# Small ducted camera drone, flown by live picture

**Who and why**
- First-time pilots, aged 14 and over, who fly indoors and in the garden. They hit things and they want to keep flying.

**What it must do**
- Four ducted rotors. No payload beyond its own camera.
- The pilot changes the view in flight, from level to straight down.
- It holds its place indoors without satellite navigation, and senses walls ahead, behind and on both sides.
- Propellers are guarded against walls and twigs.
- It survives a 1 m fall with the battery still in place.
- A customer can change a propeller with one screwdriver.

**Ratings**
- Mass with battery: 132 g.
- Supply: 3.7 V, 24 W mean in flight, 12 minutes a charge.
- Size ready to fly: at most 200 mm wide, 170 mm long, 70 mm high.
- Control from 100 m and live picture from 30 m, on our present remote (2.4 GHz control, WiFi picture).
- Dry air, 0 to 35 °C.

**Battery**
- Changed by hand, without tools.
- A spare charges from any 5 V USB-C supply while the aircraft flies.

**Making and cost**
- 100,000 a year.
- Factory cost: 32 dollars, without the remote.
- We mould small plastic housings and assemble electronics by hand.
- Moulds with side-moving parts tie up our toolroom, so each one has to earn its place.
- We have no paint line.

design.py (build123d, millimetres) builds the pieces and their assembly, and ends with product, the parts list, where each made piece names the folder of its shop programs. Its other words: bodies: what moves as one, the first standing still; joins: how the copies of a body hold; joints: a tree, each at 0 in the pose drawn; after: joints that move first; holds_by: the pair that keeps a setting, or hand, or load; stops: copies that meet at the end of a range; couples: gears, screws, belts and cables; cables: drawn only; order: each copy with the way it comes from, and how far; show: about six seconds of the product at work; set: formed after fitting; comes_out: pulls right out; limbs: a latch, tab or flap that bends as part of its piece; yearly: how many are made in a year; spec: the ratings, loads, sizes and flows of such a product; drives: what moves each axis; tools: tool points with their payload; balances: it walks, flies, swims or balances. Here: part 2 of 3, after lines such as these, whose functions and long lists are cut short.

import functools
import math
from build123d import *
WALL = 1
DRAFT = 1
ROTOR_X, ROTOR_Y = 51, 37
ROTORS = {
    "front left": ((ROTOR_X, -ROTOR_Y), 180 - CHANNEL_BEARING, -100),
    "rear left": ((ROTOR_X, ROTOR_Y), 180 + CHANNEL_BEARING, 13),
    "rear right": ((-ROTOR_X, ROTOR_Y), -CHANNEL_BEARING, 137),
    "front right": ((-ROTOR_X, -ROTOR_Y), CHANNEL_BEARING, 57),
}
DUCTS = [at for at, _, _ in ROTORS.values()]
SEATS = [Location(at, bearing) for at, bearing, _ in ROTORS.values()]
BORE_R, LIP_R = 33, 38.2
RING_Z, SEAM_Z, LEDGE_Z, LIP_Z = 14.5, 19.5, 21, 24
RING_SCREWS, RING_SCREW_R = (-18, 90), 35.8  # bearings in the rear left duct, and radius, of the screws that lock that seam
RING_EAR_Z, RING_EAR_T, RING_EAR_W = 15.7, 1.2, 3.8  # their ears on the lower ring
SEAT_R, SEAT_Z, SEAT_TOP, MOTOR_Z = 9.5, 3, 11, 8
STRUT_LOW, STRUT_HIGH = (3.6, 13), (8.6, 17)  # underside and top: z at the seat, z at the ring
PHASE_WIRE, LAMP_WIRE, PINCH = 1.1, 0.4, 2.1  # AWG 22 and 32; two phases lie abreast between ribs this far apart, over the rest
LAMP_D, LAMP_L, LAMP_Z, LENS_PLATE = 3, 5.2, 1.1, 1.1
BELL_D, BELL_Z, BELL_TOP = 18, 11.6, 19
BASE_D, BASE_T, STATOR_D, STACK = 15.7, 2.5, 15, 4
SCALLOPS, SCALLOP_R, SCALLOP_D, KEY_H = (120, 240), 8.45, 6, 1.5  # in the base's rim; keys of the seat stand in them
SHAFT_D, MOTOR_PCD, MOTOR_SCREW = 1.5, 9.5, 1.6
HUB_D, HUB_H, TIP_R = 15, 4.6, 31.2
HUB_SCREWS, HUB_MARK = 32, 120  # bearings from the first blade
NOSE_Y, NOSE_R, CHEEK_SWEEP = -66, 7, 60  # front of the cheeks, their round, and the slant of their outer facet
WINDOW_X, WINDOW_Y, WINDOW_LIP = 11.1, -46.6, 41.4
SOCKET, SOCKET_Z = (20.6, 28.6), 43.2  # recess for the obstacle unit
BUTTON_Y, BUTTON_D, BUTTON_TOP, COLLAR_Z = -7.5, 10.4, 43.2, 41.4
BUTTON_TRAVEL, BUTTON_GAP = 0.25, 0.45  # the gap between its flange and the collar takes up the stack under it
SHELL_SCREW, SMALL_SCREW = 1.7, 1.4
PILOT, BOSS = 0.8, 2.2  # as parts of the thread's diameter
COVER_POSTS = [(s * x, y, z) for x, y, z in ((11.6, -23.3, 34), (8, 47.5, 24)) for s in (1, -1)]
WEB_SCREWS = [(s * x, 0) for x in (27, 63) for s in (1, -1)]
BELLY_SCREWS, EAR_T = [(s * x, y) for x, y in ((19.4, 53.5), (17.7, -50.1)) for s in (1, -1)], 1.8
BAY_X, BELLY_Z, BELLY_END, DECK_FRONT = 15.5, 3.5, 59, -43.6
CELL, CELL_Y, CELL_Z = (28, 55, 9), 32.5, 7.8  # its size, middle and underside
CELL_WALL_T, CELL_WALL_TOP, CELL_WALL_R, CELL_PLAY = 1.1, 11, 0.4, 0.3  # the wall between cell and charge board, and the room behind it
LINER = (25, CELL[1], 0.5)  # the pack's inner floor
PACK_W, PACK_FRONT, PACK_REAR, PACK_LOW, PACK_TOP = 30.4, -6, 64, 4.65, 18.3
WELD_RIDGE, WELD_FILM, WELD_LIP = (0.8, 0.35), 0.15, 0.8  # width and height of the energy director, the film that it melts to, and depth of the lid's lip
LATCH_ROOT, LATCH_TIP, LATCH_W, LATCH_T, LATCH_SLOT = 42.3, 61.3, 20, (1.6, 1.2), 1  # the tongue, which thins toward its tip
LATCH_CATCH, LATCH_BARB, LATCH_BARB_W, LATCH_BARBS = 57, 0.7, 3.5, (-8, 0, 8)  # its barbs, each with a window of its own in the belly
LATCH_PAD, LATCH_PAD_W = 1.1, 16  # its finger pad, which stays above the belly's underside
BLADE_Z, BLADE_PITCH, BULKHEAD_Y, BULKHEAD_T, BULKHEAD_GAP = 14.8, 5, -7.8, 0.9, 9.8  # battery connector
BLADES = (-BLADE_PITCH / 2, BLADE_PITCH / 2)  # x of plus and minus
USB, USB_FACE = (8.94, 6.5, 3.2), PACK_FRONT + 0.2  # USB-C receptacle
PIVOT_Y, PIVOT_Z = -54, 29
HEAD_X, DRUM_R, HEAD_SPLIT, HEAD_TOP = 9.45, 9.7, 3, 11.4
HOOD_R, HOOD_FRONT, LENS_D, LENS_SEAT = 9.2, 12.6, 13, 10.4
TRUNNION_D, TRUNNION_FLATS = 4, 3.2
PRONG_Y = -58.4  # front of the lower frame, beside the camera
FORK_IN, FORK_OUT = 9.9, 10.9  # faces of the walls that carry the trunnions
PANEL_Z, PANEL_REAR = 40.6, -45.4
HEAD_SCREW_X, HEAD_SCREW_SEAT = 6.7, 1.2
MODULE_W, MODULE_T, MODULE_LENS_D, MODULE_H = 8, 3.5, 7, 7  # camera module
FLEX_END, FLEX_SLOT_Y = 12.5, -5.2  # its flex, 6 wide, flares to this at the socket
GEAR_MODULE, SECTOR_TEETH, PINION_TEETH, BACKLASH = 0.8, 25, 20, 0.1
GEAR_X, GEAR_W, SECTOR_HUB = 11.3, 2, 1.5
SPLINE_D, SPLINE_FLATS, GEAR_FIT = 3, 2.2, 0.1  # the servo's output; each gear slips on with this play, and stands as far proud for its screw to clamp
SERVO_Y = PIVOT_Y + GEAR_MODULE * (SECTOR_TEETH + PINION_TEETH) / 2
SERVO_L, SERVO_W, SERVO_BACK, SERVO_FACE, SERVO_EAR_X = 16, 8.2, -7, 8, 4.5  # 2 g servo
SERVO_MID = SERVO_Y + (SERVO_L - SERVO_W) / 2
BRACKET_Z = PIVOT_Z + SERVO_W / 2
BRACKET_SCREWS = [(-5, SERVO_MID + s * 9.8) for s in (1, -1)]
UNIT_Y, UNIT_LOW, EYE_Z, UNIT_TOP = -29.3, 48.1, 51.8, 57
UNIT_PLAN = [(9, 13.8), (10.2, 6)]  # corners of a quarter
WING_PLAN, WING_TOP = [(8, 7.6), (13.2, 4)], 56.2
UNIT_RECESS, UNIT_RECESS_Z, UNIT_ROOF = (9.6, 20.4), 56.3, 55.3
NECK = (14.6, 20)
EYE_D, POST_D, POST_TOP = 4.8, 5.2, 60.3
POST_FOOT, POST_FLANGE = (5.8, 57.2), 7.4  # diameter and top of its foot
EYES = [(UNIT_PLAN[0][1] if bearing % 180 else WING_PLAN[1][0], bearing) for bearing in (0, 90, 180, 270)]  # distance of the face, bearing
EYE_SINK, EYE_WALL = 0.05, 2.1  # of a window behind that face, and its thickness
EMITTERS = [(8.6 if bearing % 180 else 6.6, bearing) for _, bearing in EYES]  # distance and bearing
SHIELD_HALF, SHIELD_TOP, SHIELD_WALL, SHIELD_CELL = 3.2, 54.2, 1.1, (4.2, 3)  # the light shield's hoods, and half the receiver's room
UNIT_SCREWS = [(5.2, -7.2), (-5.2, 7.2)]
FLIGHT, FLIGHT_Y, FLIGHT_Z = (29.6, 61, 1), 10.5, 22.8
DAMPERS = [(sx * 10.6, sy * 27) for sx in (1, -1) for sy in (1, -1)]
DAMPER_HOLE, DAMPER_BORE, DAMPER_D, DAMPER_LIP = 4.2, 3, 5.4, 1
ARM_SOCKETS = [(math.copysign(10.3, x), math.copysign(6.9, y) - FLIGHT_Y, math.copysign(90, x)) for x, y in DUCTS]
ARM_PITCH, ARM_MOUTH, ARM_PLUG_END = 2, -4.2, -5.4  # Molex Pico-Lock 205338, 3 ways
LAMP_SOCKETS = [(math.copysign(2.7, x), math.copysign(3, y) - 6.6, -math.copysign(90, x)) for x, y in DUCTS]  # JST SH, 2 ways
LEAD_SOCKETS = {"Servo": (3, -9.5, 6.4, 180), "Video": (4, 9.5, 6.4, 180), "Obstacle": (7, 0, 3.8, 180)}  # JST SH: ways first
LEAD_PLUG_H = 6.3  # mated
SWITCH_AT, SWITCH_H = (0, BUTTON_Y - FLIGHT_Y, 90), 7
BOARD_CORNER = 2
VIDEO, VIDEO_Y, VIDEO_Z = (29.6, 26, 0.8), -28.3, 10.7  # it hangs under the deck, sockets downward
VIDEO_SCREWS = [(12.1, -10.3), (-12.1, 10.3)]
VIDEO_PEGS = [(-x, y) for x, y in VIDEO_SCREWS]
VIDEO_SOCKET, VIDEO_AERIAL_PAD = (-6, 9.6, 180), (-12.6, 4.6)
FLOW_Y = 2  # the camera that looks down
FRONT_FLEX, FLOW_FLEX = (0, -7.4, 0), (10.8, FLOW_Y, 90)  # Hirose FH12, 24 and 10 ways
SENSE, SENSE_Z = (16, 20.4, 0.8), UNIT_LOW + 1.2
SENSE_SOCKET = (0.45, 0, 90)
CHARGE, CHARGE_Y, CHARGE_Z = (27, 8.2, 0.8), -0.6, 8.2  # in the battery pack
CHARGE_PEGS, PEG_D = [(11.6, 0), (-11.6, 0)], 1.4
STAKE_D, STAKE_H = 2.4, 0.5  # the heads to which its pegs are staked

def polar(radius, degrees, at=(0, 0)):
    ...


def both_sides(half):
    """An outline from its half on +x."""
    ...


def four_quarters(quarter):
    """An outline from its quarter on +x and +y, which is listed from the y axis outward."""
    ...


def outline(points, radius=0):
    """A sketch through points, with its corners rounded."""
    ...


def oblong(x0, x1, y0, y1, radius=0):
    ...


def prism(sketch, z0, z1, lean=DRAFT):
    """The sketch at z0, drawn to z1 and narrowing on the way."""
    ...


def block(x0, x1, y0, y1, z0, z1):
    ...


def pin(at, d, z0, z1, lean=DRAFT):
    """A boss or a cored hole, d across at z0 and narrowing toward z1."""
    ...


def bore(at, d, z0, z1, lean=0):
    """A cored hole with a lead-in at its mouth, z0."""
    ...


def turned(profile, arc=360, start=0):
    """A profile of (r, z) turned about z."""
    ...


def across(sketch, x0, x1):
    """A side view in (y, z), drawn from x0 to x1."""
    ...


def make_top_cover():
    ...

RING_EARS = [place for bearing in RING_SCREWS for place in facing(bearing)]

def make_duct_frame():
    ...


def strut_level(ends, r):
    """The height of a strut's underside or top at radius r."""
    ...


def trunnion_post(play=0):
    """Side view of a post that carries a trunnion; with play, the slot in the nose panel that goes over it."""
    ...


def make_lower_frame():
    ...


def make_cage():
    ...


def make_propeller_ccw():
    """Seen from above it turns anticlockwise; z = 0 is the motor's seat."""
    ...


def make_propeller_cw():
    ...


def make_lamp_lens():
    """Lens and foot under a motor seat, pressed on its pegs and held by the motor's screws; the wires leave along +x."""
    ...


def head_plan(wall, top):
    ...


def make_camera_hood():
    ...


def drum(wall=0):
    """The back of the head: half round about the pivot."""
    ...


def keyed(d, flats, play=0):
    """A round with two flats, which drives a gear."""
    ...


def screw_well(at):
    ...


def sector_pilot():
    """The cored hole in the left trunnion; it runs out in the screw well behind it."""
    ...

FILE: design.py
@functools.cache
def make_camera_back():
    screws = [(s * HEAD_SCREW_X, 0) for s in (1, -1)]
    with BuildPart() as room:
        add(drum(1.15))
        for x, _ in screws:  # screw wells
            add(prism(oblong(x - math.copysign(2.6, x), 2 * x, -2.6, 2.6, 2.4), HEAD_SPLIT, -12, -0.5), mode=Mode.SUBTRACT)
        for y in (2.6, -1.4):  # ribs that carry the camera module
            add(prism(oblong(-HEAD_SCREW_X, HEAD_SCREW_X, y - 0.5, y + 0.5), HEAD_SPLIT - 0.1, -12, -0.5), mode=Mode.SUBTRACT)
    with BuildPart() as back:
        add(drum())
        add(prism(head_plan(0, HEAD_TOP), HEAD_SPLIT, HEAD_SPLIT - 1, 0) & prism(oblong(-HEAD_X + 0.1, HEAD_X - 0.1, DRUM_R - 0.5, 15), 0, 5, 0))  # closes the hood's top
        add(room.part, mode=Mode.SUBTRACT)
        with BuildSketch(Plane.YZ.offset(HEAD_X - 0.5)):
            Circle(TRUNNION_D / 2)
        with BuildSketch(Plane.YZ.offset(-GEAR_X)):
            Circle(TRUNNION_D / 2)
        extrude(amount=GEAR_X - HEAD_X + 0.5)
        add(across(keyed(TRUNNION_D, TRUNNION_FLATS), GEAR_X, GEAR_X + SECTOR_HUB - GEAR_FIT))
        add(sector_pilot(), mode=Mode.SUBTRACT)
        for at in screws:
            add([screw_well(at), pin(at, SMALL_SCREW + 0.2, HEAD_SCREW_SEAT, HEAD_SPLIT, 0), pin(at, BOSS * SMALL_SCREW + 0.25, HEAD_SCREW_SEAT + 1, HEAD_SPLIT, 0)], mode=Mode.SUBTRACT)
        add(prism(oblong(-FLEX_END / 2 - 0.25, FLEX_END / 2 + 0.25, FLEX_SLOT_Y - 0.6, FLEX_SLOT_Y + 0.6), -5, -10, 0), mode=Mode.SUBTRACT)  # for the flex
    return back.part


def make_lens_cover():
    with BuildPart() as cover:
        with BuildSketch(Plane.XZ):
            with BuildLine():
                Polyline((LENS_D / 2 - 1.2, 0), (LENS_D / 2, 0), (LENS_D / 2, 0.8))
                TangentArc((0, 1.9), (LENS_D / 2, 0.8), tangent=(1, 0))
                Line((0, 1.9), (0, 0.8))
                TangentArc((0, 0.8), (LENS_D / 2 - 1.2, 0), tangent=(1, 0))
            make_face()
        revolve(axis=Axis.Z)
    return cover.part


PANEL_SIDE = [(PANEL_REAR, SEAM_Z), (PANEL_REAR, WINDOW_LIP), (WINDOW_Y - 2, WINDOW_LIP), (WINDOW_Y - 2.6, PANEL_Z), (NOSE_Y + 8, PANEL_Z), (NOSE_Y + 4.6, 39.3), (NOSE_Y + 2.9, 36), (NOSE_Y + 2.6, 22.5), (PRONG_Y - 1, SEAM_Z)]


def nose_panel_room():
    """Between the panel's legs, and the slots that go over the posts and trunnions."""
    with BuildPart() as room:
        add(prism(oblong(0.05 - FORK_IN, FORK_IN - 0.05, NOSE_Y, PANEL_REAR + 2), SEAM_Z, PANEL_Z - WALL, 0.5))
        with BuildSketch(Plane.YZ):
            add(trunnion_post(0.1))
            with Locations((PIVOT_Y, PIVOT_Z - 1)):
                SlotCenterToCenter(2, TRUNNION_D + 0.2, rotation=90)
        extrude(amount=12, both=True)
    return room.part


def make_nose_panel():
    """The gloss panel over the head; its legs line the cheeks and hold the trunnions down."""
    with BuildPart() as panel:
        add(across(outline(PANEL_SIDE), -12, 12))
        add(prism(oblong(-FORK_OUT - 0.1, FORK_OUT + 0.1, NOSE_Y, PANEL_REAR), SEAM_Z, 43, 0.5), mode=Mode.INTERSECT)
        add(nose_panel_room(), mode=Mode.SUBTRACT)
        add(prism(oblong(0.25 - FORK_IN, FORK_IN - 0.25, NOSE_Y, PIVOT_Y - HEAD_SPLIT + 1.3), PANEL_Z - 2, 43, 0), mode=Mode.SUBTRACT)
    return panel.part


# ---------------------------------------------------------------- tilt drive: gears have their axis along z


def tooth(teeth):
    """One involute tooth on +x, with a foot inside the root circle."""
    pitch = GEAR_MODULE * teeth / 2
    base, root, tip = pitch * math.cos(math.radians(20)), pitch - 1.25 * GEAR_MODULE, pitch + GEAR_MODULE
    involute = lambda r: math.tan(angle := math.acos(base / r)) - angle
    half = lambda r: math.degrees((math.pi * GEAR_MODULE - BACKLASH) / (4 * pitch) + involute(pitch) - involute(r))
    radii = [base + (tip - base) * (k / 4) ** 1.5 for k in range(5)]
    with BuildSketch() as sketch:
        with BuildLine():
            for s in (1, -1):
                Spline([polar(r, s * half(r)) for r in radii])
            Line(polar(tip, half(tip)), polar(tip, -half(tip)))
            Polyline(*(polar(r, s * (half(base) + flare)) for r, s, flare in ((base, 1, 0), (root - 0.3, 1, 1), (root - 0.3, -1, 1), (base, -1, 0))))
        make_face()
    return sketch.sketch


def make_tilt_sector():
    """Nine teeth of a wheel; the one on +y is in mesh with the head level."""
    root, step = GEAR_MODULE * (SECTOR_TEETH / 2 - 1.25), 360 / SECTOR_TEETH
    with BuildPart() as sector:
        with BuildSketch():
            Circle(root)
            add(outline([(-3, -3), polar(14, 90 - 7.6 * step), (14, 14), polar(14, 90 + 1.6 * step)]), mode=Mode.INTERSECT)
            Circle(3.6)
            with PolarLocations(0, 9, 90 - 7 * step, 9 * step):
                add(tooth(SECTOR_TEETH))
            add(keyed(TRUNNION_D, TRUNNION_FLATS, GEAR_FIT), mode=Mode.SUBTRACT)
        extrude(amount=GEAR_W)
        add(pin((0, 0), 5, SECTOR_HUB, GEAR_W, 0), mode=Mode.SUBTRACT)  # sinks the screw's head
    return sector.part


def make_tilt_pinion():
    with BuildPart() as pinion:
        with BuildSketch():
            Circle(GEAR_MODULE * (PINION_TEETH / 2 - 1.25))
            with PolarLocations(0, PINION_TEETH, 180 / PINION_TEETH):
                add(tooth(PINION_TEETH))
            add(keyed(SPLINE_D, SPLINE_FLATS, GEAR_FIT), mode=Mode.SUBTRACT)
        extrude(amount=GEAR_W)
        with BuildSketch(Plane.XY.offset(GEAR_W)):
            Circle(5.6)
            Circle(2.8, mode=Mode.SUBTRACT)
        extrude(amount=-0.8, mode=Mode.SUBTRACT)
    return pinion.part


def make_servo_bracket():
    """Lies on the servo; its lips take the case's two ends."""
    x = BRACKET_SCREWS[0][0]
    with BuildPart() as bracket:
        with BuildSketch():
            add(outline([(SERVO_BACK - 1.2, -5), (x, -7), (SERVO_FACE + 1.2, -3), (SERVO_FACE + 1.2, 3), (x, 7), (SERVO_BACK - 1.2, 5)], 0.8))
            with Locations((x, 0)):
                SlotCenterToCenter(BRACKET_SCREWS[0][1] - BRACKET_SCREWS[1][1], 3.6, rotation=90)
            with Locations(*((x, y - SERVO_MID) for x, y in BRACKET_SCREWS)):
                Circle(SMALL_SCREW / 2 + 0.1, mode=Mode.SUBTRACT)
        extrude(amount=WALL)
        add([prism(oblong(SERVO_BACK - 1.15, SERVO_BACK - 0.15, -4, 4), 0, -2), prism(oblong(SERVO_FACE + 0.15, SERVO_FACE + 1.15, -2.2, 2.2), 0, -1.1)])
    return bracket.part


# ---------------------------------------------------------------- obstacle unit and power button


def unit_plans(wall=0):
    """The obstacle unit's body, and the wings across it."""
    (x0, y0), (x1, y1) = UNIT_PLAN
    (x2, y2), (x3, y3) = WING_PLAN
    return outline(four_quarters([(x0 - wall, y0 - wall), (x1 - wall, y1)]), 2.6 - wall), outline(four_quarters([(x2 - wall / 2, y2 - wall * 1.15), (x3 - wall, y3 - wall * 0.8)]))


def eye_holes():
    return [Solid.make_cylinder(EYE_D / 2 + 0.1, 4, Plane((*polar(face - 3.2, bearing), EYE_Z), z_dir=(*polar(1, bearing), 0))) for face, bearing in EYES]


def unit_cap(wall=0):
    """The solid lid, or with wall the room in it."""
    body_plan, wing_plan = unit_plans(wall)
    with BuildPart() as body:
        add(prism(body_plan, EYE_Z, UNIT_ROOF if wall else UNIT_TOP, 2))
        fillet(body.edges().group_by(Axis.Z)[-1], 1.4 - wall)
    with BuildPart() as wings:
        add(prism(wing_plan, EYE_Z, WING_TOP - wall * 1.05, 2))
        chamfer(wings.edges().group_by(Axis.Z)[-1], 1.4 - wall * 0.55)
    return body.part + wings.part


def make_obstacle_lid():
    with BuildPart() as lid:
        add(unit_cap())
        add(unit_cap(WALL), mode=Mode.SUBTRACT)
        with BuildSketch(Plane.XY.offset(UNIT_TOP)):
            RectangleRounded(UNIT_RECESS[0] + 0.6, UNIT_RECESS[1] + 0.6, 1.4)
        extrude(amount=UNIT_RECESS_Z - UNIT_TOP, taper=35, mode=Mode.SUBTRACT)
        add([*eye_holes(), pin((0, 0), POST_FOOT[0] + 0.2, UNIT_TOP - 3, UNIT_TOP, 0)], mode=Mode.SUBTRACT)
        for at in UNIT_SCREWS:
            add(pin(at, BOSS * SHELL_SCREW, UNIT_RECESS_Z - 0.4, SENSE_Z + SENSE[2]))
            add(bore(at, PILOT * SHELL_SCREW, SENSE_Z + SENSE[2], UNIT_RECESS_Z - 1.2), mode=Mode.SUBTRACT)
    return lid.part


def make_obstacle_base():
    with BuildPart() as base:
        add([prism(plan, EYE_Z, UNIT_LOW, 2) for plan in unit_plans()])
        add(prism(oblong(-NECK[0] / 2, NECK[0] / 2, -NECK[1] / 2, NECK[1] / 2, 2.4), UNIT_LOW, SOCKET_Z))
        add([prism(plan, EYE_Z, SENSE_Z, 2) for plan in unit_plans(WALL)], mode=Mode.SUBTRACT)
        with BuildSketch() as hollow:
            RectangleRounded(NECK[0] - 2.2, NECK[1] - 2.2, 1.3)
            with Locations(*((x + math.copysign(2, x), y + math.copysign(2, y)) for x, y in UNIT_SCREWS)):
                RectangleRounded(8, 8, 1.9, mode=Mode.SUBTRACT)
        add(prism(hollow.sketch, SENSE_Z, SOCKET_Z), mode=Mode.SUBTRACT)
        add([*eye_holes(), *(pin(at, SHELL_SCREW + 0.4, SENSE_Z, SOCKET_Z, 0.5) for at in UNIT_SCREWS)], mode=Mode.SUBTRACT)
    return base.part


def make_emitter_window():
    """A plug of infrared-passing resin, shut in between the light shield and the wall behind which its ears lie. Its face is z = 0."""
    with BuildPart() as window:
        Cylinder(EYE_D / 2, EYE_WALL, align=(Align.CENTER, Align.CENTER, Align.MAX))
        with BuildSketch(Plane.XY.offset(-EYE_WALL)):
            Rectangle(1.6, EYE_D + 1.6)
        extrude(amount=EYE_WALL - WALL - EYE_SINK)
    return window.part


def shield_hoods():
    """The room round each emitter, which is open only toward its window."""
    half, foot = SHIELD_HALF - SHIELD_WALL, SENSE_Z + SENSE[2]
    return [prism(oblong(SHIELD_CELL[bearing % 180 // 90] + SHIELD_WALL, face, -half, half), foot, SHIELD_TOP - SHIELD_WALL).rotate(Axis.Z, bearing) for face, bearing in EYES]


def make_light_shield():
    """A black cross on the board. It shuts the receiver in under the post, and each of its arms hoods an emitter and backs a window"""
    foot, (x, y) = SENSE_Z + SENSE[2], SHIELD_CELL
    with BuildPart() as shield:
        add(prism(oblong(-x - SHIELD_WALL, x + SHIELD_WALL, -y - SHIELD_WALL, y + SHIELD_WALL), foot, SHIELD_TOP))
        add([prism(oblong(0, face - EYE_SINK - EYE_WALL - 0.1, -SHIELD_HALF, SHIELD_HALF), foot, SHIELD_TOP, 0.5).rotate(Axis.Z, bearing) for face, bearing in EYES])
        add(pin((0, 0), POST_FLANGE + 0.2 + 2 * SHIELD_WALL, SHIELD_TOP, UNIT_ROOF - 0.1))
        add([*shield_hoods(), prism(oblong(-x, x, -y, y), foot, SHIELD_TOP - SHIELD_WALL)], mode=Mode.SUBTRACT)
        add([pin((0, 0), POST_FLANGE + 0.2, SHIELD_TOP, UNIT_ROOF, -DRAFT), pin((0, 0), POST_D - 0.4, SHIELD_TOP - SHIELD_WALL, SHIELD_TOP, 0)], mode=Mode.SUBTRACT)
    return shield.part


def make_receiver_post():
    """Its black resin passes infrared, and its hollow is sparked rough to scatter light from the sides. z = 0 is the top of the light shield."""
    high = POST_TOP - SHIELD_TOP
    with BuildPart() as post:
        add(pin((0, 0), POST_D, 0, high, 0.5))
        fillet(post.edges().group_by(Axis.Z)[-1], 2)
        add([pin((0, 0), POST_FOOT[0], 0, POST_FOOT[1] - SHIELD_TOP), pin((0, 0), POST_FLANGE, 0, UNIT_ROOF - 0.1 - SHIELD_TOP)])
        with BuildPart(mode=Mode.SUBTRACT) as hollow:
            add(pin((0, 0), POST_D - 1.8, 0, high - 1, 0.5))
            fillet(hollow.edges().group_by(Axis.Z)[-1], 1)
    return post.part


def make_power_button():
    """A key on a hollow stem, which stands on the switch's plunger; its flange keeps it under the cover. Its top is z = 0."""
    plunger = FLIGHT_Z + FLIGHT[2] + SWITCH_H - BUTTON_TOP
    flange = COLLAR_Z - BUTTON_TOP - BUTTON_GAP
    with BuildPart() as button:
        add(pin((0, 0), BUTTON_D, flange, 0))
        fillet(button.edges().group_by(Axis.Z)[-1], 0.5)
        add(pin((0, 0), BUTTON_D + 1.8, flange, flange - 1, 0))
        add(pin((0, 0), BUTTON_D - 2, flange - 1, -1.1), mode=Mode.SUBTRACT)
        add(pin((0, 0), 5.5, plunger - 2.4, -0.5, -0.5))
        add([bore((0, 0), 3.7, plunger - 2.4, plunger), pin((0, 0), 2.9, plunger, -1.1, 0.5)], mode=Mode.SUBTRACT)
    return button.part




def trough(half, front, rear, top, bottom, radius, corner):
    """A drafted tub with its lower edges rounded."""
    with BuildPart() as tub:
        add(prism(oblong(-half, half, front, rear, corner), top, bottom))
        fillet(tub.edges().group_by(Axis.Z)[0], radius)
    return tub.part


def belly_body(wall=0):
    return trough(BAY_X + WALL - wall, DECK_FRONT + wall, PACK_REAR + 8, RING_Z, BELLY_Z + wall, 2.6 - wall, 3.2 - wall)


def bulkhead_gap():
    return prism(oblong(-BULKHEAD_GAP / 2, BULKHEAD_GAP / 2, BULKHEAD_Y - 2, BULKHEAD_Y + 2), BLADE_Z - 2.5, RING_Z + 1, 0)


def flex_notch():
    """In the front wall: it clears the flex's wide end, and lets air to the video board."""
    return prism(oblong(-FLEX_END / 2 - 0.5, FLEX_END / 2 + 0.5, DECK_FRONT - 1, DECK_FRONT + 2), RING_Z - 2, RING_Z + 1, -DRAFT)


@functools.cache
def make_belly_cover():
    floor = BELLY_Z + WALL
    with BuildPart() as belly:
        add(belly_body())
        with BuildSketch(Plane.XY.offset(RING_Z)):  # ears
            for x, y in BELLY_SCREWS:
                root = (math.copysign(BAY_X - 0.4, x), DECK_FRONT + 1 if y < 0 else y - 3)
                SlotArc(Edge.make_line(root, (x, y)), 4.4)
                with Locations((x, y)):
                    Circle(SHELL_SCREW / 2 + 0.1, mode=Mode.SUBTRACT)
        extrude(amount=-EAR_T)
        add(belly_body(WALL), mode=Mode.SUBTRACT)
        add(prism(oblong(-20, 20, BELLY_END, PACK_REAR + 12), RING_Z + 1, 0, 0.5), mode=Mode.SUBTRACT)  # open for the battery
        add(prism(oblong(-BAY_X - 0.3, BAY_X + 0.3, BULKHEAD_Y - BULKHEAD_T / 2, BULKHEAD_Y + BULKHEAD_T / 2), RING_Z, floor - 0.3, -0.5) & belly_body(WALL / 2))  # bulkhead for the blade plug
        for x in (7.5, -7.5):  # the battery stops on its gussets
            add(across(outline([(BULKHEAD_Y - 5.2, floor - 0.3), (PACK_FRONT - 0.1, floor - 0.3), (PACK_FRONT - 0.2, RING_Z), (BULKHEAD_Y - 1, RING_Z)]), x - 1, x + 1) & prism(oblong(x - 0.45, x + 0.45, -20, 0), RING_Z, 0, -0.5))
        add([bulkhead_gap(), flex_notch()], mode=Mode.SUBTRACT)
        add(bore((0, VIDEO_Y + FLOW_Y), MODULE_LENS_D + 0.6, floor, BELLY_Z), mode=Mode.SUBTRACT)  # the flow camera looks through here
        with BuildSketch(Plane.XY.offset(BELLY_Z)):
            with Locations((0, VIDEO_Y + FLOW_Y)), GridLocations(3, 19.6, 8, 2):
                SlotOverall(7.4, 1.4, rotation=90)  # vents
            with Locations((0, 22)), GridLocations(8.6, 25, 3, 2):
                SlotOverall(22, 6, rotation=90)  # air for the battery
            with Locations(*((x, LATCH_CATCH - 2) for x in LATCH_BARBS)):
                Rectangle(LATCH_BARB_W + 1, 4)  # the battery's barbs catch here
        extrude(amount=WALL, mode=Mode.SUBTRACT)
    return belly.part


def pack_body(wall=0):
    return trough(PACK_W / 2 - wall, PACK_FRONT + wall, PACK_REAR - wall, PACK_TOP - WALL, PACK_LOW + wall, 1.7 - wall, 2 - wall)


def pack_plan(wall=0):
    return oblong(wall - PACK_W / 2, PACK_W / 2 - wall, PACK_FRONT + wall, PACK_REAR - wall, max(2 - wall, 0.3))


def socket_notch():
    """In the pack's front: the USB-C receptacle lies under the blade socket, where the aircraft covers it."""
    side = lambda width, low: prism(oblong(-width / 2, width / 2, PACK_FRONT - 1, PACK_FRONT + 1.4), low, PACK_TOP, -0.5)
    return side(USB[0] + 0.2, CHARGE_Z + CHARGE[2] - 0.1) + side(10.1, BLADE_Z - 2.5)


def cell_wall():
    """Across the tray: it keeps the cell off the charge board's edge. Its foot lies in the floor; root and crest are rounded."""
    floor, half = PACK_LOW + WALL, CELL_WALL_T / 2
    crest = half - (CELL_WALL_TOP - floor) * math.tan(math.radians(DRAFT / 2))
    section = outline(both_sides([(half + WALL, PACK_LOW), (half + WALL, floor), (half, floor), (crest, CELL_WALL_TOP)]), CELL_WALL_R)
    return across(Pos(CELL_Y - CELL[1] / 2 - CELL_PLAY - half, 0) * section, -PACK_W / 2, PACK_W / 2) & pack_body(WALL / 2)


@functools.cache
def make_battery_tray():
    """As it is in the finished pack: its pegs are staked over the charge board, and the ridge on its rim has melted into the seam."""
    floor, ledge, hook, board = PACK_LOW + WALL, CELL_Z - LINER[2], BELLY_Z + WALL - LATCH_BARB, CHARGE_Z + CHARGE[2]
    half, slot, front, rear = LATCH_W / 2, LATCH_W / 2 + LATCH_SLOT, CELL_Y - CELL[1] / 2, CELL_Y + CELL[1] / 2
    tongue = [(LATCH_ROOT - 0.5, PACK_LOW), (LATCH_TIP, PACK_LOW), (LATCH_TIP, PACK_LOW + LATCH_T[1]), (LATCH_ROOT - 0.5, PACK_LOW + LATCH_T[0])]
    barb = [(LATCH_CATCH - 3.6, PACK_LOW), (LATCH_CATCH - 0.8, hook), (LATCH_CATCH - 0.3, hook), (LATCH_CATCH - 0.3, PACK_LOW)]
    pad = [(BELLY_END + 0.4, PACK_LOW), (BELLY_END + 0.6, PACK_LOW - LATCH_PAD), (LATCH_TIP - 0.3, PACK_LOW - LATCH_PAD), (LATCH_TIP - 0.1, PACK_LOW)]
    with BuildPart() as tray:
        add(pack_body())
        add([pack_body(WALL), socket_notch()], mode=Mode.SUBTRACT)
        with BuildSketch(Plane.XY.offset(floor)):  # ribs carry the liner, wall the latch in, and clamp its root
            add([oblong(-slot - WALL, slot + WALL, y - WALL, y) for y in (front + 3, (front + LATCH_ROOT) / 2 + 5, LATCH_ROOT)])
            add([oblong(s * slot, s * (slot + WALL), LATCH_ROOT - WALL, rear) for s in (1, -1)])
            add([oblong(x - WALL / 2, x + WALL / 2, (front + LATCH_ROOT) / 2 + 5, LATCH_ROOT) for x in (-7, 0, 7)])
        extrude(amount=ledge - floor)
        add(cell_wall())
        add(block(-slot, slot, LATCH_ROOT, LATCH_TIP + LATCH_SLOT, PACK_LOW, floor + 0.2), mode=Mode.SUBTRACT)
        add([across(outline(tongue), -half, half), across(outline(pad), -LATCH_PAD_W / 2, LATCH_PAD_W / 2)])
        add([across(outline(barb), x - LATCH_BARB_W / 2, x + LATCH_BARB_W / 2) for x in LATCH_BARBS])
        with Locations(*((x, y + CHARGE_Y) for x, y in CHARGE_PEGS)):
            add([pin((0, 0), PEG_D + 1, CHARGE_Z, floor, -DRAFT), pin((0, 0), PEG_D, CHARGE_Z, board, 0), pin((0, 0), STAKE_D, board, board + STAKE_H, 0)])
    return tray.part


def battery_tray_moulded():
    """With straight pegs, and the energy director for the ultrasonic weld on its rim."""
    (width, high), rim, board = WELD_RIDGE, PACK_TOP - WALL - WELD_FILM, CHARGE_Z + CHARGE[2]
    with BuildPart() as tray:
        add(prism(pack_plan((WALL - width) / 2), rim, rim + high, 45))
        add([prism(pack_plan((WALL + width) / 2), rim, rim + high, -45), socket_notch()], mode=Mode.SUBTRACT)
        add(make_battery_tray() & block(-PACK_W, PACK_W, PACK_FRONT - 1, PACK_REAR + 1, 0, rim))
        with Locations(*((x, y + CHARGE_Y) for x, y in CHARGE_PEGS)):
            add(pin((0, 0), STAKE_D + 0.1, board, board + STAKE_H, 0), mode=Mode.SUBTRACT)
            add(pin((0, 0), PEG_D, board, board + STAKE_H * (STAKE_D / PEG_D) ** 2 + 0.2, 4))
    return tray.part


def make_battery_lid():
    """Its lip locates it all round in the tray, to which it is welded; it doesn't touch the cell. z = 0 is the seam."""
    rim, inside = PACK_TOP - WALL, PACK_W / 2 - WALL - 0.3
    with BuildPart() as lid:
        add(prism(pack_plan(), 0, WALL, 0))
        chamfer(lid.edges().group_by(Axis.Z)[-1], 0.3)
        with BuildSketch():
            add(pack_plan(WALL + 0.1))
            add([pack_plan(2 * WALL), oblong(-6.3, 6.3, PACK_FRONT, 0)], mode=Mode.SUBTRACT)
        extrude(amount=-WELD_LIP)
        add(prism(oblong(-inside, inside, CELL_Y + CELL[1] / 2 + 0.1, LATCH_TIP), 0, CELL_Z - LINER[2] - rim, 0.5))  # shuts the cell in, and stops the latch short of it
        add([prism(oblong(s * 5.2, s * 6.2, PACK_FRONT + 2.1, PACK_FRONT + 5.9), 0, BLADE_Z - 2.5 - rim, 0.5) for s in (1, -1)])  # take the thrust of the socket's flange
    return lid.part


def make_cell_liner():
    """The pack's inner floor, between the cell and the latch; it is cut from film that is sticky on both sides."""
    with BuildPart() as liner:
        with BuildSketch():
            RectangleRounded(LINER[0], LINER[1], WALL)
        extrude(amount=LINER[2])
    return liner.part


# ---------------------------------------------------------------- boards, bare


def bare_board(size, holes, d):
    with BuildPart() as board:
        with BuildSketch():
            RectangleRounded(size[0], size[1], BOARD_CORNER)
            with Locations(*holes):
                Circle(d / 2, mode=Mode.SUBTRACT)
        extrude(amount=size[2])
    return board.part


def make_flight_board():
    return bare_board(FLIGHT, DAMPERS, DAMPER_HOLE)


def make_video_board():
    return bare_board(VIDEO, VIDEO_SCREWS + VIDEO_PEGS, SMALL_SCREW + 0.2)


def make_obstacle_board():
    return bare_board(SENSE, UNIT_SCREWS, SHELL_SCREW + 0.3)


def make_charge_board():
    return bare_board(CHARGE, CHARGE_PEGS, PEG_D + 0.2)


# ---------------------------------------------------------------- bought parts

UP = (Align.CENTER, Align.CENTER, Align.MIN)
DOWN = (Align.CENTER, Align.CENTER, Align.MAX)
SIDEWAYS = Location((0, 1.6, 1), (90, 0, 0))  # lays an upright socket and its plug on their side


def screw(d, length, head_d, head_h, point):
    """A pan head screw with a cross recess; point is the length of its tapered tip."""
    with BuildPart() as part:
        Cylinder(head_d / 2, head_h, align=UP)
        fillet(part.edges().group_by(Axis.Z)[-1], head_h * 0.45)
        add(turned([(0, 0), (d / 2, 0), (d / 2, point - length), (max(d / 2 - point / 2, 0.15), -length), (0, -length)]))
        with Locations((0, 0, head_h)), PolarLocations(0, 2, 0, 180):
            Box(d * 1.1, d * 0.22, head_h * 0.5, align=DOWN, mode=Mode.SUBTRACT)
    return part.part


def tapping_screw(d, length):
    return screw(d, length, 1.88 * d, 0.83 * d, 0.8 * d)


def make_shell_screw():
    return tapping_screw(SHELL_SCREW, 5)


def make_belly_screw():
    return tapping_screw(SHELL_SCREW, 6)


def make_obstacle_screw():
    return tapping_screw(SHELL_SCREW, 12)


def make_small_screw():
    return tapping_screw(SMALL_SCREW, 5)


def make_flange_screw():
    return screw(SMALL_SCREW, 4, 4.6, 1, 0.8)


def make_motor_screw():
    return screw(MOTOR_SCREW, 4, 3.2, 1.3, 0.2)


def make_motor_base():
    """z = 0 is the mounting face; the leads leave along +x."""
    with BuildPart() as base:
        with BuildSketch():
            Circle(BASE_D / 2)
            with Locations(*(polar(SCALLOP_R, bearing) for bearing in SCALLOPS)):
                Circle(SCALLOP_D / 2, mode=Mode.SUBTRACT)
            with PolarLocations(MOTOR_PCD / 2, 3, 60):
                Circle(MOTOR_SCREW / 2, mode=Mode.SUBTRACT)
        extrude(amount=BASE_T)
        Cylinder(2.7, 8.2, align=UP)  # bearing tube
        Cylinder(2, 8.2, align=UP, mode=Mode.SUBTRACT)
    return base.part


def make_motor_bearing():
    with BuildPart() as bearing:  # 681XZZ, 1.5 x 4 x 2
        Cylinder(2, 2, align=UP)
        Cylinder(SHAFT_D / 2 + 0.02, 2, align=UP, mode=Mode.SUBTRACT)
    return bearing.part

def make_motor_stator():
    """Nine wound teeth."""
    with BuildPart() as stator:
        with BuildSketch(Plane.XY.offset(BELL_Z - MOTOR_Z)):
            Circle(STATOR_D / 2)
            Circle(STATOR_D / 2 - 0.7, mode=Mode.SUBTRACT)
            with PolarLocations(STATOR_D / 2, 9, 20):
                Rectangle(2, 1, mode=Mode.SUBTRACT)
            with PolarLocations(STATOR_D / 4 + 1, 9):
                Rectangle(STATOR_D / 2 - 2.6, 1.2)
            Circle(3.5)
            Circle(2.7, mode=Mode.SUBTRACT)
        extrude(amount=STACK)
        for bearing in range(0, 360, 40):
            with BuildSketch(Plane.YZ.rotated((0, 0, bearing)).offset(3.9)):
                with Locations((0, BELL_Z - MOTOR_Z + STACK / 2)):
                    RectangleRounded(2.6, STACK + 1.6, 0.9)
            extrude(amount=2.6)
    return stator.part


def make_motor_bell():
    """The bell with its twelve magnets and its shaft."""
    low, top = BELL_Z - MOTOR_Z, BELL_TOP - MOTOR_Z
    with BuildPart() as bell:
        add(turned([(0, 0.1), (SHAFT_D / 2, 0.1), (SHAFT_D / 2, top - 2.6), (BELL_D / 2 - 0.5, top - 2.4), (BELL_D / 2 - 0.5, low), (BELL_D / 2, low), (BELL_D / 2, top - 0.4), (BELL_D / 2 - 0.4, top), (SHAFT_D / 2, top), (SHAFT_D / 2, top + HUB_H), (0, top + HUB_H)]))
        with BuildSketch(Plane.XY.offset(low)):
            with PolarLocations(STATOR_D / 2 + 0.65, 12):
                Rectangle(0.8, 3.2)
        extrude(amount=STACK + 0.4)
        with BuildSketch(Plane.XY.offset(top)):
            with PolarLocations(MOTOR_PCD / 2, 2):
                Circle(MOTOR_SCREW / 2)
            with PolarLocations(5.2, 2, 60):
                Circle(1.4)
            with PolarLocations(5.2, 2, 120):
                Circle(1.4)
        extrude(amount=-2.7, mode=Mode.SUBTRACT)
    return bell.part


def make_lamp():
    """Its tip is z = 0, and its body lies below."""
    with BuildPart() as lamp:
        Cylinder(LAMP_D / 2, LAMP_L, align=DOWN)
        fillet(lamp.edges().group_by(Axis.Z)[-1], LAMP_D / 2 - 0.2)
    return lamp.part


def make_emitter():
    """A side-looker for surface mounting; it shines along +x."""
    with BuildPart() as emitter:
        with BuildSketch(Plane.YZ):
            with Locations((0, 1.15)):
                Circle(0.9)
        extrude(amount=1.9)
        fillet(emitter.edges().group_by(Axis.X)[-1], 0.8)
        Box(1.3, 2.3, 2.3, align=UP)
        Box(0.8, 3.8, 0.2, align=UP)
    return emitter.part


def make_receiver():
    """A module for surface mounting; it looks upward."""
    with BuildPart() as receiver:
        Cylinder(1.7, 4, align=UP)
        fillet(receiver.edges().group_by(Axis.Z)[-1], 1.4)
        Box(4, 5, 2.4, align=UP)
        with GridLocations(1, 2.54, 1, 2):
            Box(7, 0.5, 0.3, align=UP)
    return receiver.part


def make_camera_module():
    """z = 0 is its back."""
    with BuildPart() as module:
        Box(MODULE_W, MODULE_W, MODULE_T, align=UP)
        Cylinder(MODULE_LENS_D / 2, MODULE_H, align=UP)
        with Locations((0, 0, MODULE_H)):
            Cone(1, 2.4, 0.6, align=DOWN, mode=Mode.SUBTRACT)
    return module.part


def make_servo_case():
    """About its output, which points along +x."""
    front, half = -SERVO_W / 2, SERVO_W / 2
    with BuildPart() as case:
        add(block(SERVO_BACK, SERVO_FACE, front, front + SERVO_L, -half, half))
        add(block(SERVO_EAR_X, SERVO_EAR_X + 1, front - 3, front + SERVO_L + 3, -3, 3))
        with BuildSketch(Plane.YZ.offset(SERVO_FACE)):
            Circle(2.8)
        extrude(amount=2.2)
        with BuildSketch(Plane.YZ.offset(SERVO_EAR_X)):
            with Locations((front - 1.6, 0), (front + SERVO_L + 1.6, 0)):
                Circle(0.7)
        extrude(amount=1, mode=Mode.SUBTRACT)
        with BuildSketch(Plane.YZ.offset(SERVO_FACE - 3)):
            Circle(SPLINE_D / 2 + 0.03)
        extrude(amount=6, mode=Mode.SUBTRACT)
    return case.part


def make_servo_output():
    """z = 0 is the shoulder under the pinion."""
    with BuildPart() as shaft:
        Cylinder(SPLINE_D / 2, GEAR_X - SERVO_FACE + 2.9, align=DOWN)
        extrude(keyed(SPLINE_D, SPLINE_FLATS), amount=GEAR_W - GEAR_FIT)
        add(pin((0, 0), SMALL_SCREW, GEAR_W, GEAR_W - 4.8, 0), mode=Mode.SUBTRACT)
    return shaft.part


def make_switch_body():
    with BuildPart() as body:
        Box(6, 6, 3.5, align=UP)
        with GridLocations(7.4, 4.5, 2, 2):
            Box(1.6, 0.7, 0.3, align=UP)
        add(pin((0, 0), 3.6, 1.5, 3.5, 0), mode=Mode.SUBTRACT)
    return body.part


def make_switch_plunger():
    with BuildPart() as plunger:
        add(pin((0, 0), 3.5, 1.5 + BUTTON_TRAVEL, SWITCH_H, 0))
    return plunger.part


def make_damper():
    """z = 0 is the board's underside."""
    hole, waist, lip, top = DAMPER_BORE / 2, DAMPER_HOLE / 2, DAMPER_D / 2, FLIGHT[2]
    with BuildPart() as damper:
        add(turned([(hole, -DAMPER_LIP), (lip, -DAMPER_LIP), (lip, 0), (waist, 0), (waist, top), (lip, top), (lip, top + DAMPER_LIP + 0.15), (hole, top + DAMPER_LIP + 0.15)]))
    return damper.part


def make_arm_socket():
    """Its mouth faces -y."""
    with BuildPart() as socket:
        add(block(-5, 5, ARM_MOUTH, 3.4, 0, 2))
        add(block(-3.6, 3.6, ARM_MOUTH, 1.2, 0.3, 1.7), mode=Mode.SUBTRACT)
    return socket.part


def make_arm_plug():
    with BuildPart() as plug:
        add([block(-3.6, 3.6, ARM_MOUTH, 1.2, 0.3, 1.7), block(-4.4, 4.4, ARM_PLUG_END, ARM_MOUTH, 0.2, 1.9)])
    return plug.part


def lead_socket(ways):
    """Its mouth faces up."""
    with BuildPart() as socket:
        add(block(-ways / 2 - 1, ways / 2 + 1, -1, 1.9, 0, 4.25))
        add(block(-ways / 2 - 0.4, ways / 2 + 0.4, -0.6, 1.5, 1, 4.25), mode=Mode.SUBTRACT)
    return socket.part


def lead_plug(ways):
    with BuildPart() as plug:
        add([block(-ways / 2 - 0.4, ways / 2 + 0.4, -0.6, 1.5, 1, 4.25), block(-ways / 2 - 0.7, ways / 2 + 0.7, -0.9, 1.8, 4.25, LEAD_PLUG_H)])
    return plug.part


def side_socket(ways):
    """For the same plug; its mouth faces -y."""
    with BuildPart() as socket:
        add(SIDEWAYS * lead_socket(ways))
    return socket.part


def flex_socket(ways):
    """Its mouth faces -y."""
    half = (ways + 1) / 4
    with BuildPart() as socket:
        add(block(-half - 1.35, half + 1.35, -4.4, 1.2, 0, 2))
        add(block(-half - 0.05, half + 0.05, -4.4, -3.4, 0.7, 1.1), mode=Mode.SUBTRACT)
    return socket.part


def make_charge_socket():
    """About the middle of its face's lower edge; it looks along -y."""
    width, depth, high = USB
    with BuildPart() as socket:
        with BuildSketch(Plane.XZ):
            with Locations((0, high / 2)):
                RectangleRounded(width, high, 1.3)
        extrude(amount=-depth)
        with BuildSketch(Plane.XZ):
            with Locations((0, high / 2)):
                RectangleRounded(8.34, 2.56, 1.1)
                Rectangle(6.7, 0.7, mode=Mode.SUBTRACT)
        extrude(amount=-5.2, mode=Mode.SUBTRACT)
    return socket.part


def make_cell():
    """z = 0 is its underside; the protection board lies under tape at -y."""
    with BuildPart() as cell:
        Box(*CELL, align=UP)
        fillet(cell.edges().filter_by(Axis.Y), 2.5)
        add(block(-11, 11, -CELL[1] / 2 - 2.5, -CELL[1] / 2, 3.4, CELL[2] - 0.5))
    return cell.part


def make_battery_socket():
    """About the middle of its face, which looks along -y."""
    with BuildPart() as socket:
        add([block(-5, 5, 0, 5.5, -2.5, 2.5), block(-6, 6, 1.15, 1.95, -2.5, 2.5)])
        add([block(x - 0.3, x + 0.3, 0, 5, -1.5, 1.5) for x in BLADES], mode=Mode.SUBTRACT)
    return socket.part


def make_blade_plug():
    """About the same point; its grooves sit in the bulkhead."""
    groove = BULKHEAD_Y - PACK_FRONT
    with BuildPart() as plug:
        add(block(-6, 6, groove - 1.6, -0.4, -3.5, 3.5))
        add(block(-7, 7, groove - 0.6, groove + 0.6, -4, 4), mode=Mode.SUBTRACT)
        add(block(0.1 - BULKHEAD_GAP / 2, BULKHEAD_GAP / 2 - 0.1, groove - 1, groove + 1, -2.5, 3.5))
        add([block(x - 0.3, x + 0.3, groove - 3, 4.6, -1.5, 1.5) for x in BLADES])
    return plug.part


# ---------------------------------------------------------------- places


def on_board(origin, x, y, turn, under=False):
    return origin * Location((x, y, 0), (0, 180 * under, turn))


def point(place, *local):
    return [round(v, 2) for v in (place * Location(local)).position]


def way(place, *local):
    return [round(v, 3) for v in ((place * Location(local)).position - place.position).normalized()]


MOTORS = [seat * Pos(0, 0, MOTOR_Z) for seat in SEATS]
HUBS = [Location((*at, BELL_TOP), blade) for at, _, blade in ROTORS.values()]
HANDS = [-1, 1, -1, 1]  # seen from above, 1 is anticlockwise
BELLS = [hub * Location((0, 0, MOTOR_Z - BELL_TOP), hand * HUB_SCREWS) for hub, hand in zip(HUBS, HANDS)]
HEAD = Location((0, PIVOT_Y, PIVOT_Z), (90, 0, 0))
SERVO = Pos(0, SERVO_Y, PIVOT_Z)
PINION = Location((GEAR_X, SERVO_Y, PIVOT_Z), (0, 90, 0))
UNIT = Pos(0, UNIT_Y, 0)
EYE_PLACES = [UNIT * Location(Plane((*polar(face - EYE_SINK, bearing), EYE_Z), x_dir=(0, 0, -1), z_dir=(*polar(1, bearing), 0))) for face, bearing in EYES]
FLIGHT_TOP = Pos(0, FLIGHT_Y, FLIGHT_Z + FLIGHT[2])
VIDEO_UNDER = Pos(0, VIDEO_Y, VIDEO_Z)
ARMS = [on_board(FLIGHT_TOP, *socket) for socket in ARM_SOCKETS]
LAMPS = [on_board(FLIGHT_TOP, *socket) for socket in LAMP_SOCKETS]
LEADS = {name: on_board(FLIGHT_TOP, *socket[1:]) for name, socket in LEAD_SOCKETS.items()}
VIDEO_END = on_board(VIDEO_UNDER, *VIDEO_SOCKET, under=True)
SENSE_TOP = UNIT * Pos(0, 0, SENSE_Z + SENSE[2])
SENSE_END = on_board(UNIT * Pos(0, 0, SENSE_Z), *SENSE_SOCKET, under=True)
FLEXES = [on_board(VIDEO_UNDER, *socket, under=True) for socket in (FRONT_FLEX, FLOW_FLEX)]
CHARGE_TOP = Pos(0, CHARGE_Y, CHARGE_Z + CHARGE[2])
SWITCH = on_board(FLIGHT_TOP, *SWITCH_AT)
CONNECTOR = Pos(0, PACK_FRONT, BLADE_Z)
UPWARD = Rot(180, 0, 0)  # a screw that is driven from below

if __name__ == "__main__":
    cage, clockwise, anticlockwise, lamp_lens = make_cage(), make_propeller_cw(), make_propeller_ccw(), make_lamp_lens()
    motor_base, motor_bearing, motor_stator, motor_bell = make_motor_base(), make_motor_bearing(), make_motor_stator(), make_motor_bell()
    shell_screw, small_screw, flange_screw, motor_screw, obstacle_screw = make_shell_screw(), make_small_screw(), make_flange_screw(), make_motor_screw(), make_obstacle_screw()
    belly_screw, lamp, emitter, window, module, damper = make_belly_screw(), make_lamp(), make_emitter(), make_emitter_window(), make_camera_module(), make_damper()
    arm_socket, arm_plug, lamp_socket, lamp_plug = make_arm_socket(), make_arm_plug(), lead_socket(2), lead_plug(2)
    sockets = {name: lead_socket(ways) for name, (ways, *_) in LEAD_SOCKETS.items()}
    plugs = {name: lead_plug(ways) for name, (ways, *_) in LEAD_SOCKETS.items()}
    assembly = Compound(children=[
        Location() * make_lower_frame(),  # Lower frame-1
        Location() * make_duct_frame(),  # Duct frame-1
        Location() * make_top_cover(),  # Top cover-1
        Location() * make_belly_cover(),  # Belly cover-1
        Location() * make_nose_panel(),  # Nose panel-1
        *[Rot(0, 0, turn) * Pos(ROTOR_X, 0, 0) * cage for turn in (0, 180)],  # Cage
        *[hub * clockwise for hub in HUBS[0::2]],  # Propeller CW
        *[hub * anticlockwise for hub in HUBS[1::2]],  # Propeller CCW
        *[motor * motor_base for motor in MOTORS],  # Motor base
        *[motor * Pos(0, 0, z) * motor_bearing for motor in MOTORS for z in (0.3, 6.2)],  # Motor bearing
        *[motor * motor_stator for motor in MOTORS],  # Motor stator
        *[bell * motor_bell for bell in BELLS],  # Motor bell
        *[bell * Pos(s * MOTOR_PCD / 2, 0, BELL_TOP - MOTOR_Z + 2) * motor_screw for bell in BELLS for s in (1, -1)],  # Propeller screw
        *[motor * Pos(*polar(MOTOR_PCD / 2, turn), -WALL - LENS_PLATE) * UPWARD * motor_screw for motor in MOTORS for turn in (60, 180, 300)],  # Motor screw
        *[seat * lamp_lens for seat in SEATS],  # Lamp lens
        *[seat * Pos(0, 0, LAMP_Z) * UPWARD * lamp for seat in SEATS],  # Lamp
        HEAD * make_camera_hood(),  # Camera hood-1
        HEAD * make_camera_back(),  # Camera back-1
        HEAD * Pos(0, 0, LENS_SEAT) * make_lens_cover(),  # Lens cover-1
        HEAD * Pos(0, 0, HEAD_SPLIT - 0.1) * module,  # Camera module-1
        VIDEO_UNDER * Pos(0, FLOW_Y) * UPWARD * module,  # Flow camera-1
        *[HEAD * Pos(s * HEAD_SCREW_X, 0, HEAD_SCREW_SEAT) * UPWARD * small_screw for s in (1, -1)],  # Head screw
        Location((GEAR_X, PIVOT_Y, PIVOT_Z), (0, 90, 0)) * make_tilt_sector(),  # Tilt sector-1
        Location((GEAR_X + SECTOR_HUB, PIVOT_Y, PIVOT_Z), (0, 90, 0)) * flange_screw,  # Sector screw-1
        PINION * make_tilt_pinion(),  # Tilt pinion-1
        PINION * make_servo_output(),  # Servo output-1
        SERVO * make_servo_case(),  # Servo case-1
        PINION * Pos(0, 0, GEAR_W) * flange_screw,  # Pinion screw-1
        Pos(0, SERVO_MID, BRACKET_Z) * make_servo_bracket(),  # Servo bracket-1
        *[Pos(*at, BRACKET_Z + WALL) * small_screw for at in BRACKET_SCREWS],  # Bracket screw
        UNIT * make_obstacle_base(),  # Obstacle base-1
        UNIT * make_obstacle_lid(),  # Obstacle lid-1
        UNIT * Pos(0, 0, SENSE_Z) * make_obstacle_board(),  # Obstacle board-1
        UNIT * make_light_shield(),  # Light shield-1
        UNIT * Pos(0, 0, SHIELD_TOP) * make_receiver_post(),  # Receiver post-1
        SENSE_TOP * make_receiver(),  # Receiver-1
        *[eye * window for eye in EYE_PLACES],  # Emitter window
        *[SENSE_TOP * Location(polar(*place), place[1]) * emitter for place in EMITTERS],  # Emitter
        *[UNIT * Pos(*at, SOCKET_Z - WALL) * UPWARD * obstacle_screw for at in UNIT_SCREWS],  # Obstacle screw
        Pos(0, FLIGHT_Y, FLIGHT_Z) * make_flight_board(),  # Flight board-1
        *[Pos(x, y + FLIGHT_Y, FLIGHT_Z) * damper for x, y in DAMPERS],  # Damper
        *[FLIGHT_TOP * Pos(*at, DAMPER_LIP) * flange_screw for at in DAMPERS],  # Board screw
        SWITCH * make_switch_body(),  # Switch body-1
        SWITCH * make_switch_plunger(),  # Switch plunger-1
        Pos(0, BUTTON_Y, BUTTON_TOP) * make_power_button(),  # Power button-1
        *[arm * arm_socket for arm in ARMS],  # Arm socket
        *[arm * arm_plug for arm in ARMS],  # Arm plug
        *[place * lamp_socket for place in LAMPS],  # Lamp socket
        *[place * lamp_plug for place in LAMPS],  # Lamp plug
        LEADS["Servo"] * sockets["Servo"],  # Servo socket-1
        LEADS["Servo"] * plugs["Servo"],  # Servo plug-1
        LEADS["Video"] * sockets["Video"],  # Video socket-1
        VIDEO_END * side_socket(LEAD_SOCKETS["Video"][0]),  # Video side socket-1
        *[place * plugs["Video"] for place in (LEADS["Video"], VIDEO_END * SIDEWAYS)],  # Video plug
        *[place * sockets["Obstacle"] for place in (LEADS["Obstacle"], SENSE_END)],  # Obstacle socket
        *[place * plugs["Obstacle"] for place in (LEADS["Obstacle"], SENSE_END)],  # Obstacle plug
        VIDEO_UNDER * make_video_board(),  # Video board-1
        FLEXES[0] * flex_socket(24),  # Flex socket-1
        FLEXES[1] * flex_socket(10),  # Flow socket-1
        *[VIDEO_UNDER * Pos(*at) * UPWARD * small_screw for at in VIDEO_SCREWS],  # Video screw
        CONNECTOR * make_blade_plug(),  # Blade plug-1
        Location() * make_battery_tray(),  # Battery tray-1
        Pos(0, 0, PACK_TOP - WALL) * make_battery_lid(),  # Battery lid-1
        Pos(0, CELL_Y, CELL_Z - LINER[2]) * make_cell_liner(),  # Cell liner-1
        Pos(0, CELL_Y, CELL_Z) * make_cell(),  # Cell-1
        Pos(0, CHARGE_Y, CHARGE_Z) * make_charge_board(),  # Charge board-1
        Pos(0, USB_FACE, CHARGE_Z + CHARGE[2]) * make_charge_socket(),  # Charge socket-1
        CONNECTOR * make_battery_socket(),  # Battery socket-1
        *[Pos(*at, RING_Z) * UPWARD * shell_screw for at in WEB_SCREWS],  # Frame screw
        *[ear * Pos(RING_SCREW_R, 0, RING_EAR_Z) * UPWARD * small_screw for ear in RING_EARS],  # Ring screw
        *[Pos(x, y, z - WALL) * UPWARD * shell_screw for x, y, z in COVER_POSTS],  # Cover screw
        *[Pos(*at, RING_Z - EAR_T) * UPWARD * belly_screw for at in BELLY_SCREWS],  # Belly screw
    ])


# ---------------------------------------------------------------- product


def copies(name, count, first=1):
    return [f"{name}-{k}" for k in range(first, first + count)]


def made(folder, material, finish):
    return {"folder": folder, "material": material, "finish": finish}


def bought(name, material, finish, grams, **more):
    return {"bought": name, "material": material, "finish": finish, "grams": grams, **more}


def tapped(places, z0, z1, d, pitch):
    return [{"male": False, "d": d, "pitch": pitch, "from": [*at, z0], "to": [*at, z1]} for at in places]


def flanged(name, pitch):
    return bought(name, "steel", "zinc steel", 0.15, threads=[{"male": True, "d": SMALL_SCREW, "pitch": pitch, "from": [0, 0, 0], "to": [0, 0, -4]}])


def put(names, side, travel):
    return {"put": names, "from": side, "travel": travel}


def cable(d, colour, *stations, body="frame"):
    """stations: a place, a point and a heading in it, and the body if it is another."""
    return {"d": d, "finish": colour, "through": [[on[0] if on else body, point(place, *at), way(place, *heading)] for place, at, heading, *on in stations]}


def lead(colours, *stations):
    """Wires side by side. stations: a place, a point and a heading in it, and the step from one wire to the next."""
    lanes = [k - (len(colours) - 1) / 2 for k in range(len(colours))]
    return [cable(0.6, f"{colour} rubber", *((place, Vector(at) + Vector(step) * lane, heading) for place, at, heading, step in stations)) for lane, colour in zip(lanes, colours)]


def into_socket(name):
    """The last two stations of a lead, which comes from the nose and drops into its plug on the flight board."""
    return [(LEADS[name], (0, 5.5, LEAD_PLUG_H + 4), AHEAD, RIGHT), (LEADS[name], PLUG_TOP, BELOW, RIGHT)]


def along_channel(k, side, lift):
    """The stations of a wire in the inner strut of arm k, lift above its floor."""
    slope = (STRUT_LOW[1] - STRUT_LOW[0]) / (BORE_R - SEAT_R)
    return [(SEATS[k], (r, side, strut_level(STRUT_LOW, r) + WALL + lift), (1, 0, slope)) for r in (20, BORE_R + 2)]


def phase_wire(k, lane):
    """Lanes -1 and 1 lie abreast on lane 0."""
    side, lift = lane * PHASE_WIRE / 2, 0.65 + abs(lane) * PHASE_WIRE * 0.9
    start, plug = (SEATS[k], (BASE_D / 2, side, MOTOR_Z + lift), (1, 0, 0)), (ARMS[k], (-lane * ARM_PITCH, ARM_PLUG_END, 1), (0, 1, 0))
    return cable(PHASE_WIRE, "black rubber", start, *along_channel(k, side, lift), plug)


def lamp_wire(k, lane):
    """It leaves the lens under the seat's floor, and passes over the arm's socket to its own plug."""
    (x, y), top = DUCTS[k], LAMP_Z + LAMP_L
    start = [(SEATS[k], (LAMP_D / 2 - 0.6, lane / 2, top + 0.25), (1, 0, 0)), (SEATS[k], (SEAT_R - 0.5, lane / 2, top), (1, 0, 0))]
    gate = (WORLD, (math.copysign(17.2, x), math.copysign(11.6, y) + lane / 4, 24.4), (-math.copysign(1, x), 0, 1))
    plug = [(LAMPS[k], (-lane / 2, 4, LEAD_PLUG_H + 1.5), (0, -1, 0.4)), (LAMPS[k], (-lane / 2, *PLUG_TOP[1:]), BELOW)]
    return cable(LAMP_WIRE, "red rubber" if lane > 0 else "black rubber", *start, *along_channel(k, 0.8 * lane, 0.3), gate, *plug)


def power_lead(blade, pad, colour, height):
    """Soldered to the blade plug and to the flight board on the bench; the plug goes down through the deck."""
    crossing = (WORLD, (pad[0] / 4, pad[1] + FLIGHT_Y - 0.4, height), (math.copysign(1, pad[0]), -0.45, 0.5))
    return cable(1.5, colour, (CONNECTOR, (blade, BULKHEAD_Y - PACK_FRONT - 3, 0), AHEAD), crossing, (FLIGHT_TOP, (*pad, -FLIGHT[2]), ABOVE))


WHITE, BLACK, GLOSS = "white plastic", "#1d1d1f plastic", "#08080a plastic"
MOTOR = "brushless outrunner motor 1504, 6500 KV, 1S, 5 A, shaft 1.5"
SERVO_UNIT = "micro servo 2 g, 3.7 V, 0.02 N m, 120 deg"
SWITCH_UNIT = "tactile push switch PTS645, 7 mm round plunger, 2.6 N, 12 V 50 mA"
ARM_UNIT = "wire-to-board connector Molex Pico-Lock 2.0 mm, 3 ways, 5 A on AWG 22"
SHELL = {"bought": "TAPPING 1.7x5"}
FLANGED = flanged("flange head thread-forming screw 1.4 x 4", -0.45)
SMALL = {"bought": "TAPPING 1.4x5"}
MACHINE = {"bought": "ISO7045 M1.6x4"}  # with a nylon locking patch
PROPELLERS = ["Propeller CW-1", "Propeller CCW-1", "Propeller CW-2", "Propeller CCW-2"]
WORLD, ABOVE, BELOW, AHEAD, BEHIND, LEFT, RIGHT = Location(), [0, 0, 1], [0, 0, -1], [0, -1, 0], [0, 1, 0], [1, 0, 0], [-1, 0, 0]
PLUG_TOP, BUNDLED = (0, 0.45, LEAD_PLUG_H), (0.7, 0, 0)
POLES, CELL_FRONT = ("red rubber", "black rubber"), CELL_Y - CELL[1] / 2 - 2.5
LATCH_SWING = 4.3

product = {
    "name": "Ducted camera quadcopter",
    "yearly": 100000,
    "pieces": {
        "Lower frame": made("lower_frame", "ABS", WHITE),
        "Duct frame": made("duct_frame", "ABS", WHITE),
        "Top cover": made("top_cover", "ABS", WHITE),
        "Belly cover": made("belly_cover", "ABS", WHITE),
        "Nose panel": made("nose_panel", "ABS", GLOSS),
        "Cage": made("cage", "PP", BLACK),
        "Propeller CW": made("propeller_cw", "PA6", BLACK),
        "Propeller CCW": made("propeller_ccw", "PA6", BLACK),
        "Lamp lens": made("lamp_lens", "PC", "#4a6fe0 plastic"),
        "Camera hood": made("camera_hood", "ABS", BLACK),
        "Camera back": made("camera_back", "ABS", BLACK),
        "Lens cover": made("lens_cover", "acrylic", "clear"),
        "Tilt sector": made("tilt_sector", "PA6", BLACK),
        "Tilt pinion": made("tilt_pinion", "acetal (POM)", WHITE),
        "Servo bracket": made("servo_bracket", "ABS", BLACK),
        "Obstacle base": made("obstacle_base", "ABS", WHITE),
        "Obstacle lid": made("obstacle_lid", "ABS", WHITE),
        "Receiver post": made("receiver_post", "acrylic", GLOSS),
        "Light shield": made("light_shield", "ABS", BLACK),
        "Emitter window": made("emitter_window", "acrylic", GLOSS),
        "Power button": made("power_button", "ABS", WHITE),
        "Battery tray": {**made("battery_tray", "ABS", WHITE), "set": True},
        "Battery lid": made("battery_lid", "ABS", WHITE),
        "Cell liner": made("cell_liner", "PC", BLACK),
        "Flight board": made("flight_board", "FR4", "green"),
        "Video board": made("video_board", "FR4", "green"),
        "Obstacle board": made("obstacle_board", "FR4", "green"),
        "Charge board": made("charge_board", "FR4", "green"),
        "Motor base": bought(MOTOR, "aluminium", "black anodised", 1.0, threads=tapped([polar(MOTOR_PCD / 2, turn) for turn in (60, 180, 300)], 0, BASE_T, MOTOR_SCREW, 0.35)),
        "Motor bearing": bought(MOTOR, "steel", "steel", 0.1),
        "Motor stator": bought(MOTOR, "copper on silicon steel", "copper", 3.5),
        "Motor bell": bought(MOTOR, "aluminium and steel", "aluminium", 3.2, threads=tapped([(s * MOTOR_PCD / 2, 0) for s in (1, -1)], BELL_TOP - MOTOR_Z, BELL_TOP - MOTOR_Z - 2.4, MOTOR_SCREW, 0.35)),
        "Servo case": bought(SERVO_UNIT, "ABS", "#24408e plastic", 1.9),
        "Servo output": bought(SERVO_UNIT, "acetal", WHITE, 0.1, threads=tapped([(0, 0)], GEAR_W - GEAR_FIT, GEAR_W - 4.8, SMALL_SCREW, 0.3)),
        "Switch body": bought(SWITCH_UNIT, "PA6", BLACK, 0.25),
        "Switch plunger": bought(SWITCH_UNIT, "acetal", "grey plastic", 0.05),
        "Camera module": bought("camera module OV2640, JPEG at 640 x 480, 8 x 8 x 7, 24-way flex, 2.8 V 0.14 W", "plastic and glass", GLOSS, 0.5),
        "Flow camera": bought("camera module 640 x 480 with SPI output, 8 x 8 x 7, 10-way flex, 2.8 V 0.07 W", "plastic and glass", GLOSS, 0.5),
        "Lamp": bought("LED 3 mm blue, flangeless, wired, 3 V 20 mA 0.06 W", "epoxy", "clear", 0.1),
        "Emitter": bought("infrared LED VSMB2943SL, side-looking, 940 nm, 1.35 V, 100 mA in bursts, 0.01 W mean", "epoxy", "clear", 0.02),
        "Receiver": bought("infrared receiver module IRM-H638T, 38 kHz, 2.7 to 5.5 V", "epoxy", GLOSS, 0.1),
        "Damper": bought("silicone damper grommet 4.2 x 3, 1 mm panel", "silicone", "red rubber", 0.05),
        "Arm socket": bought(ARM_UNIT, "PA6", BLACK, 0.2),
        "Arm plug": bought(ARM_UNIT, "PA6", WHITE, 0.1),
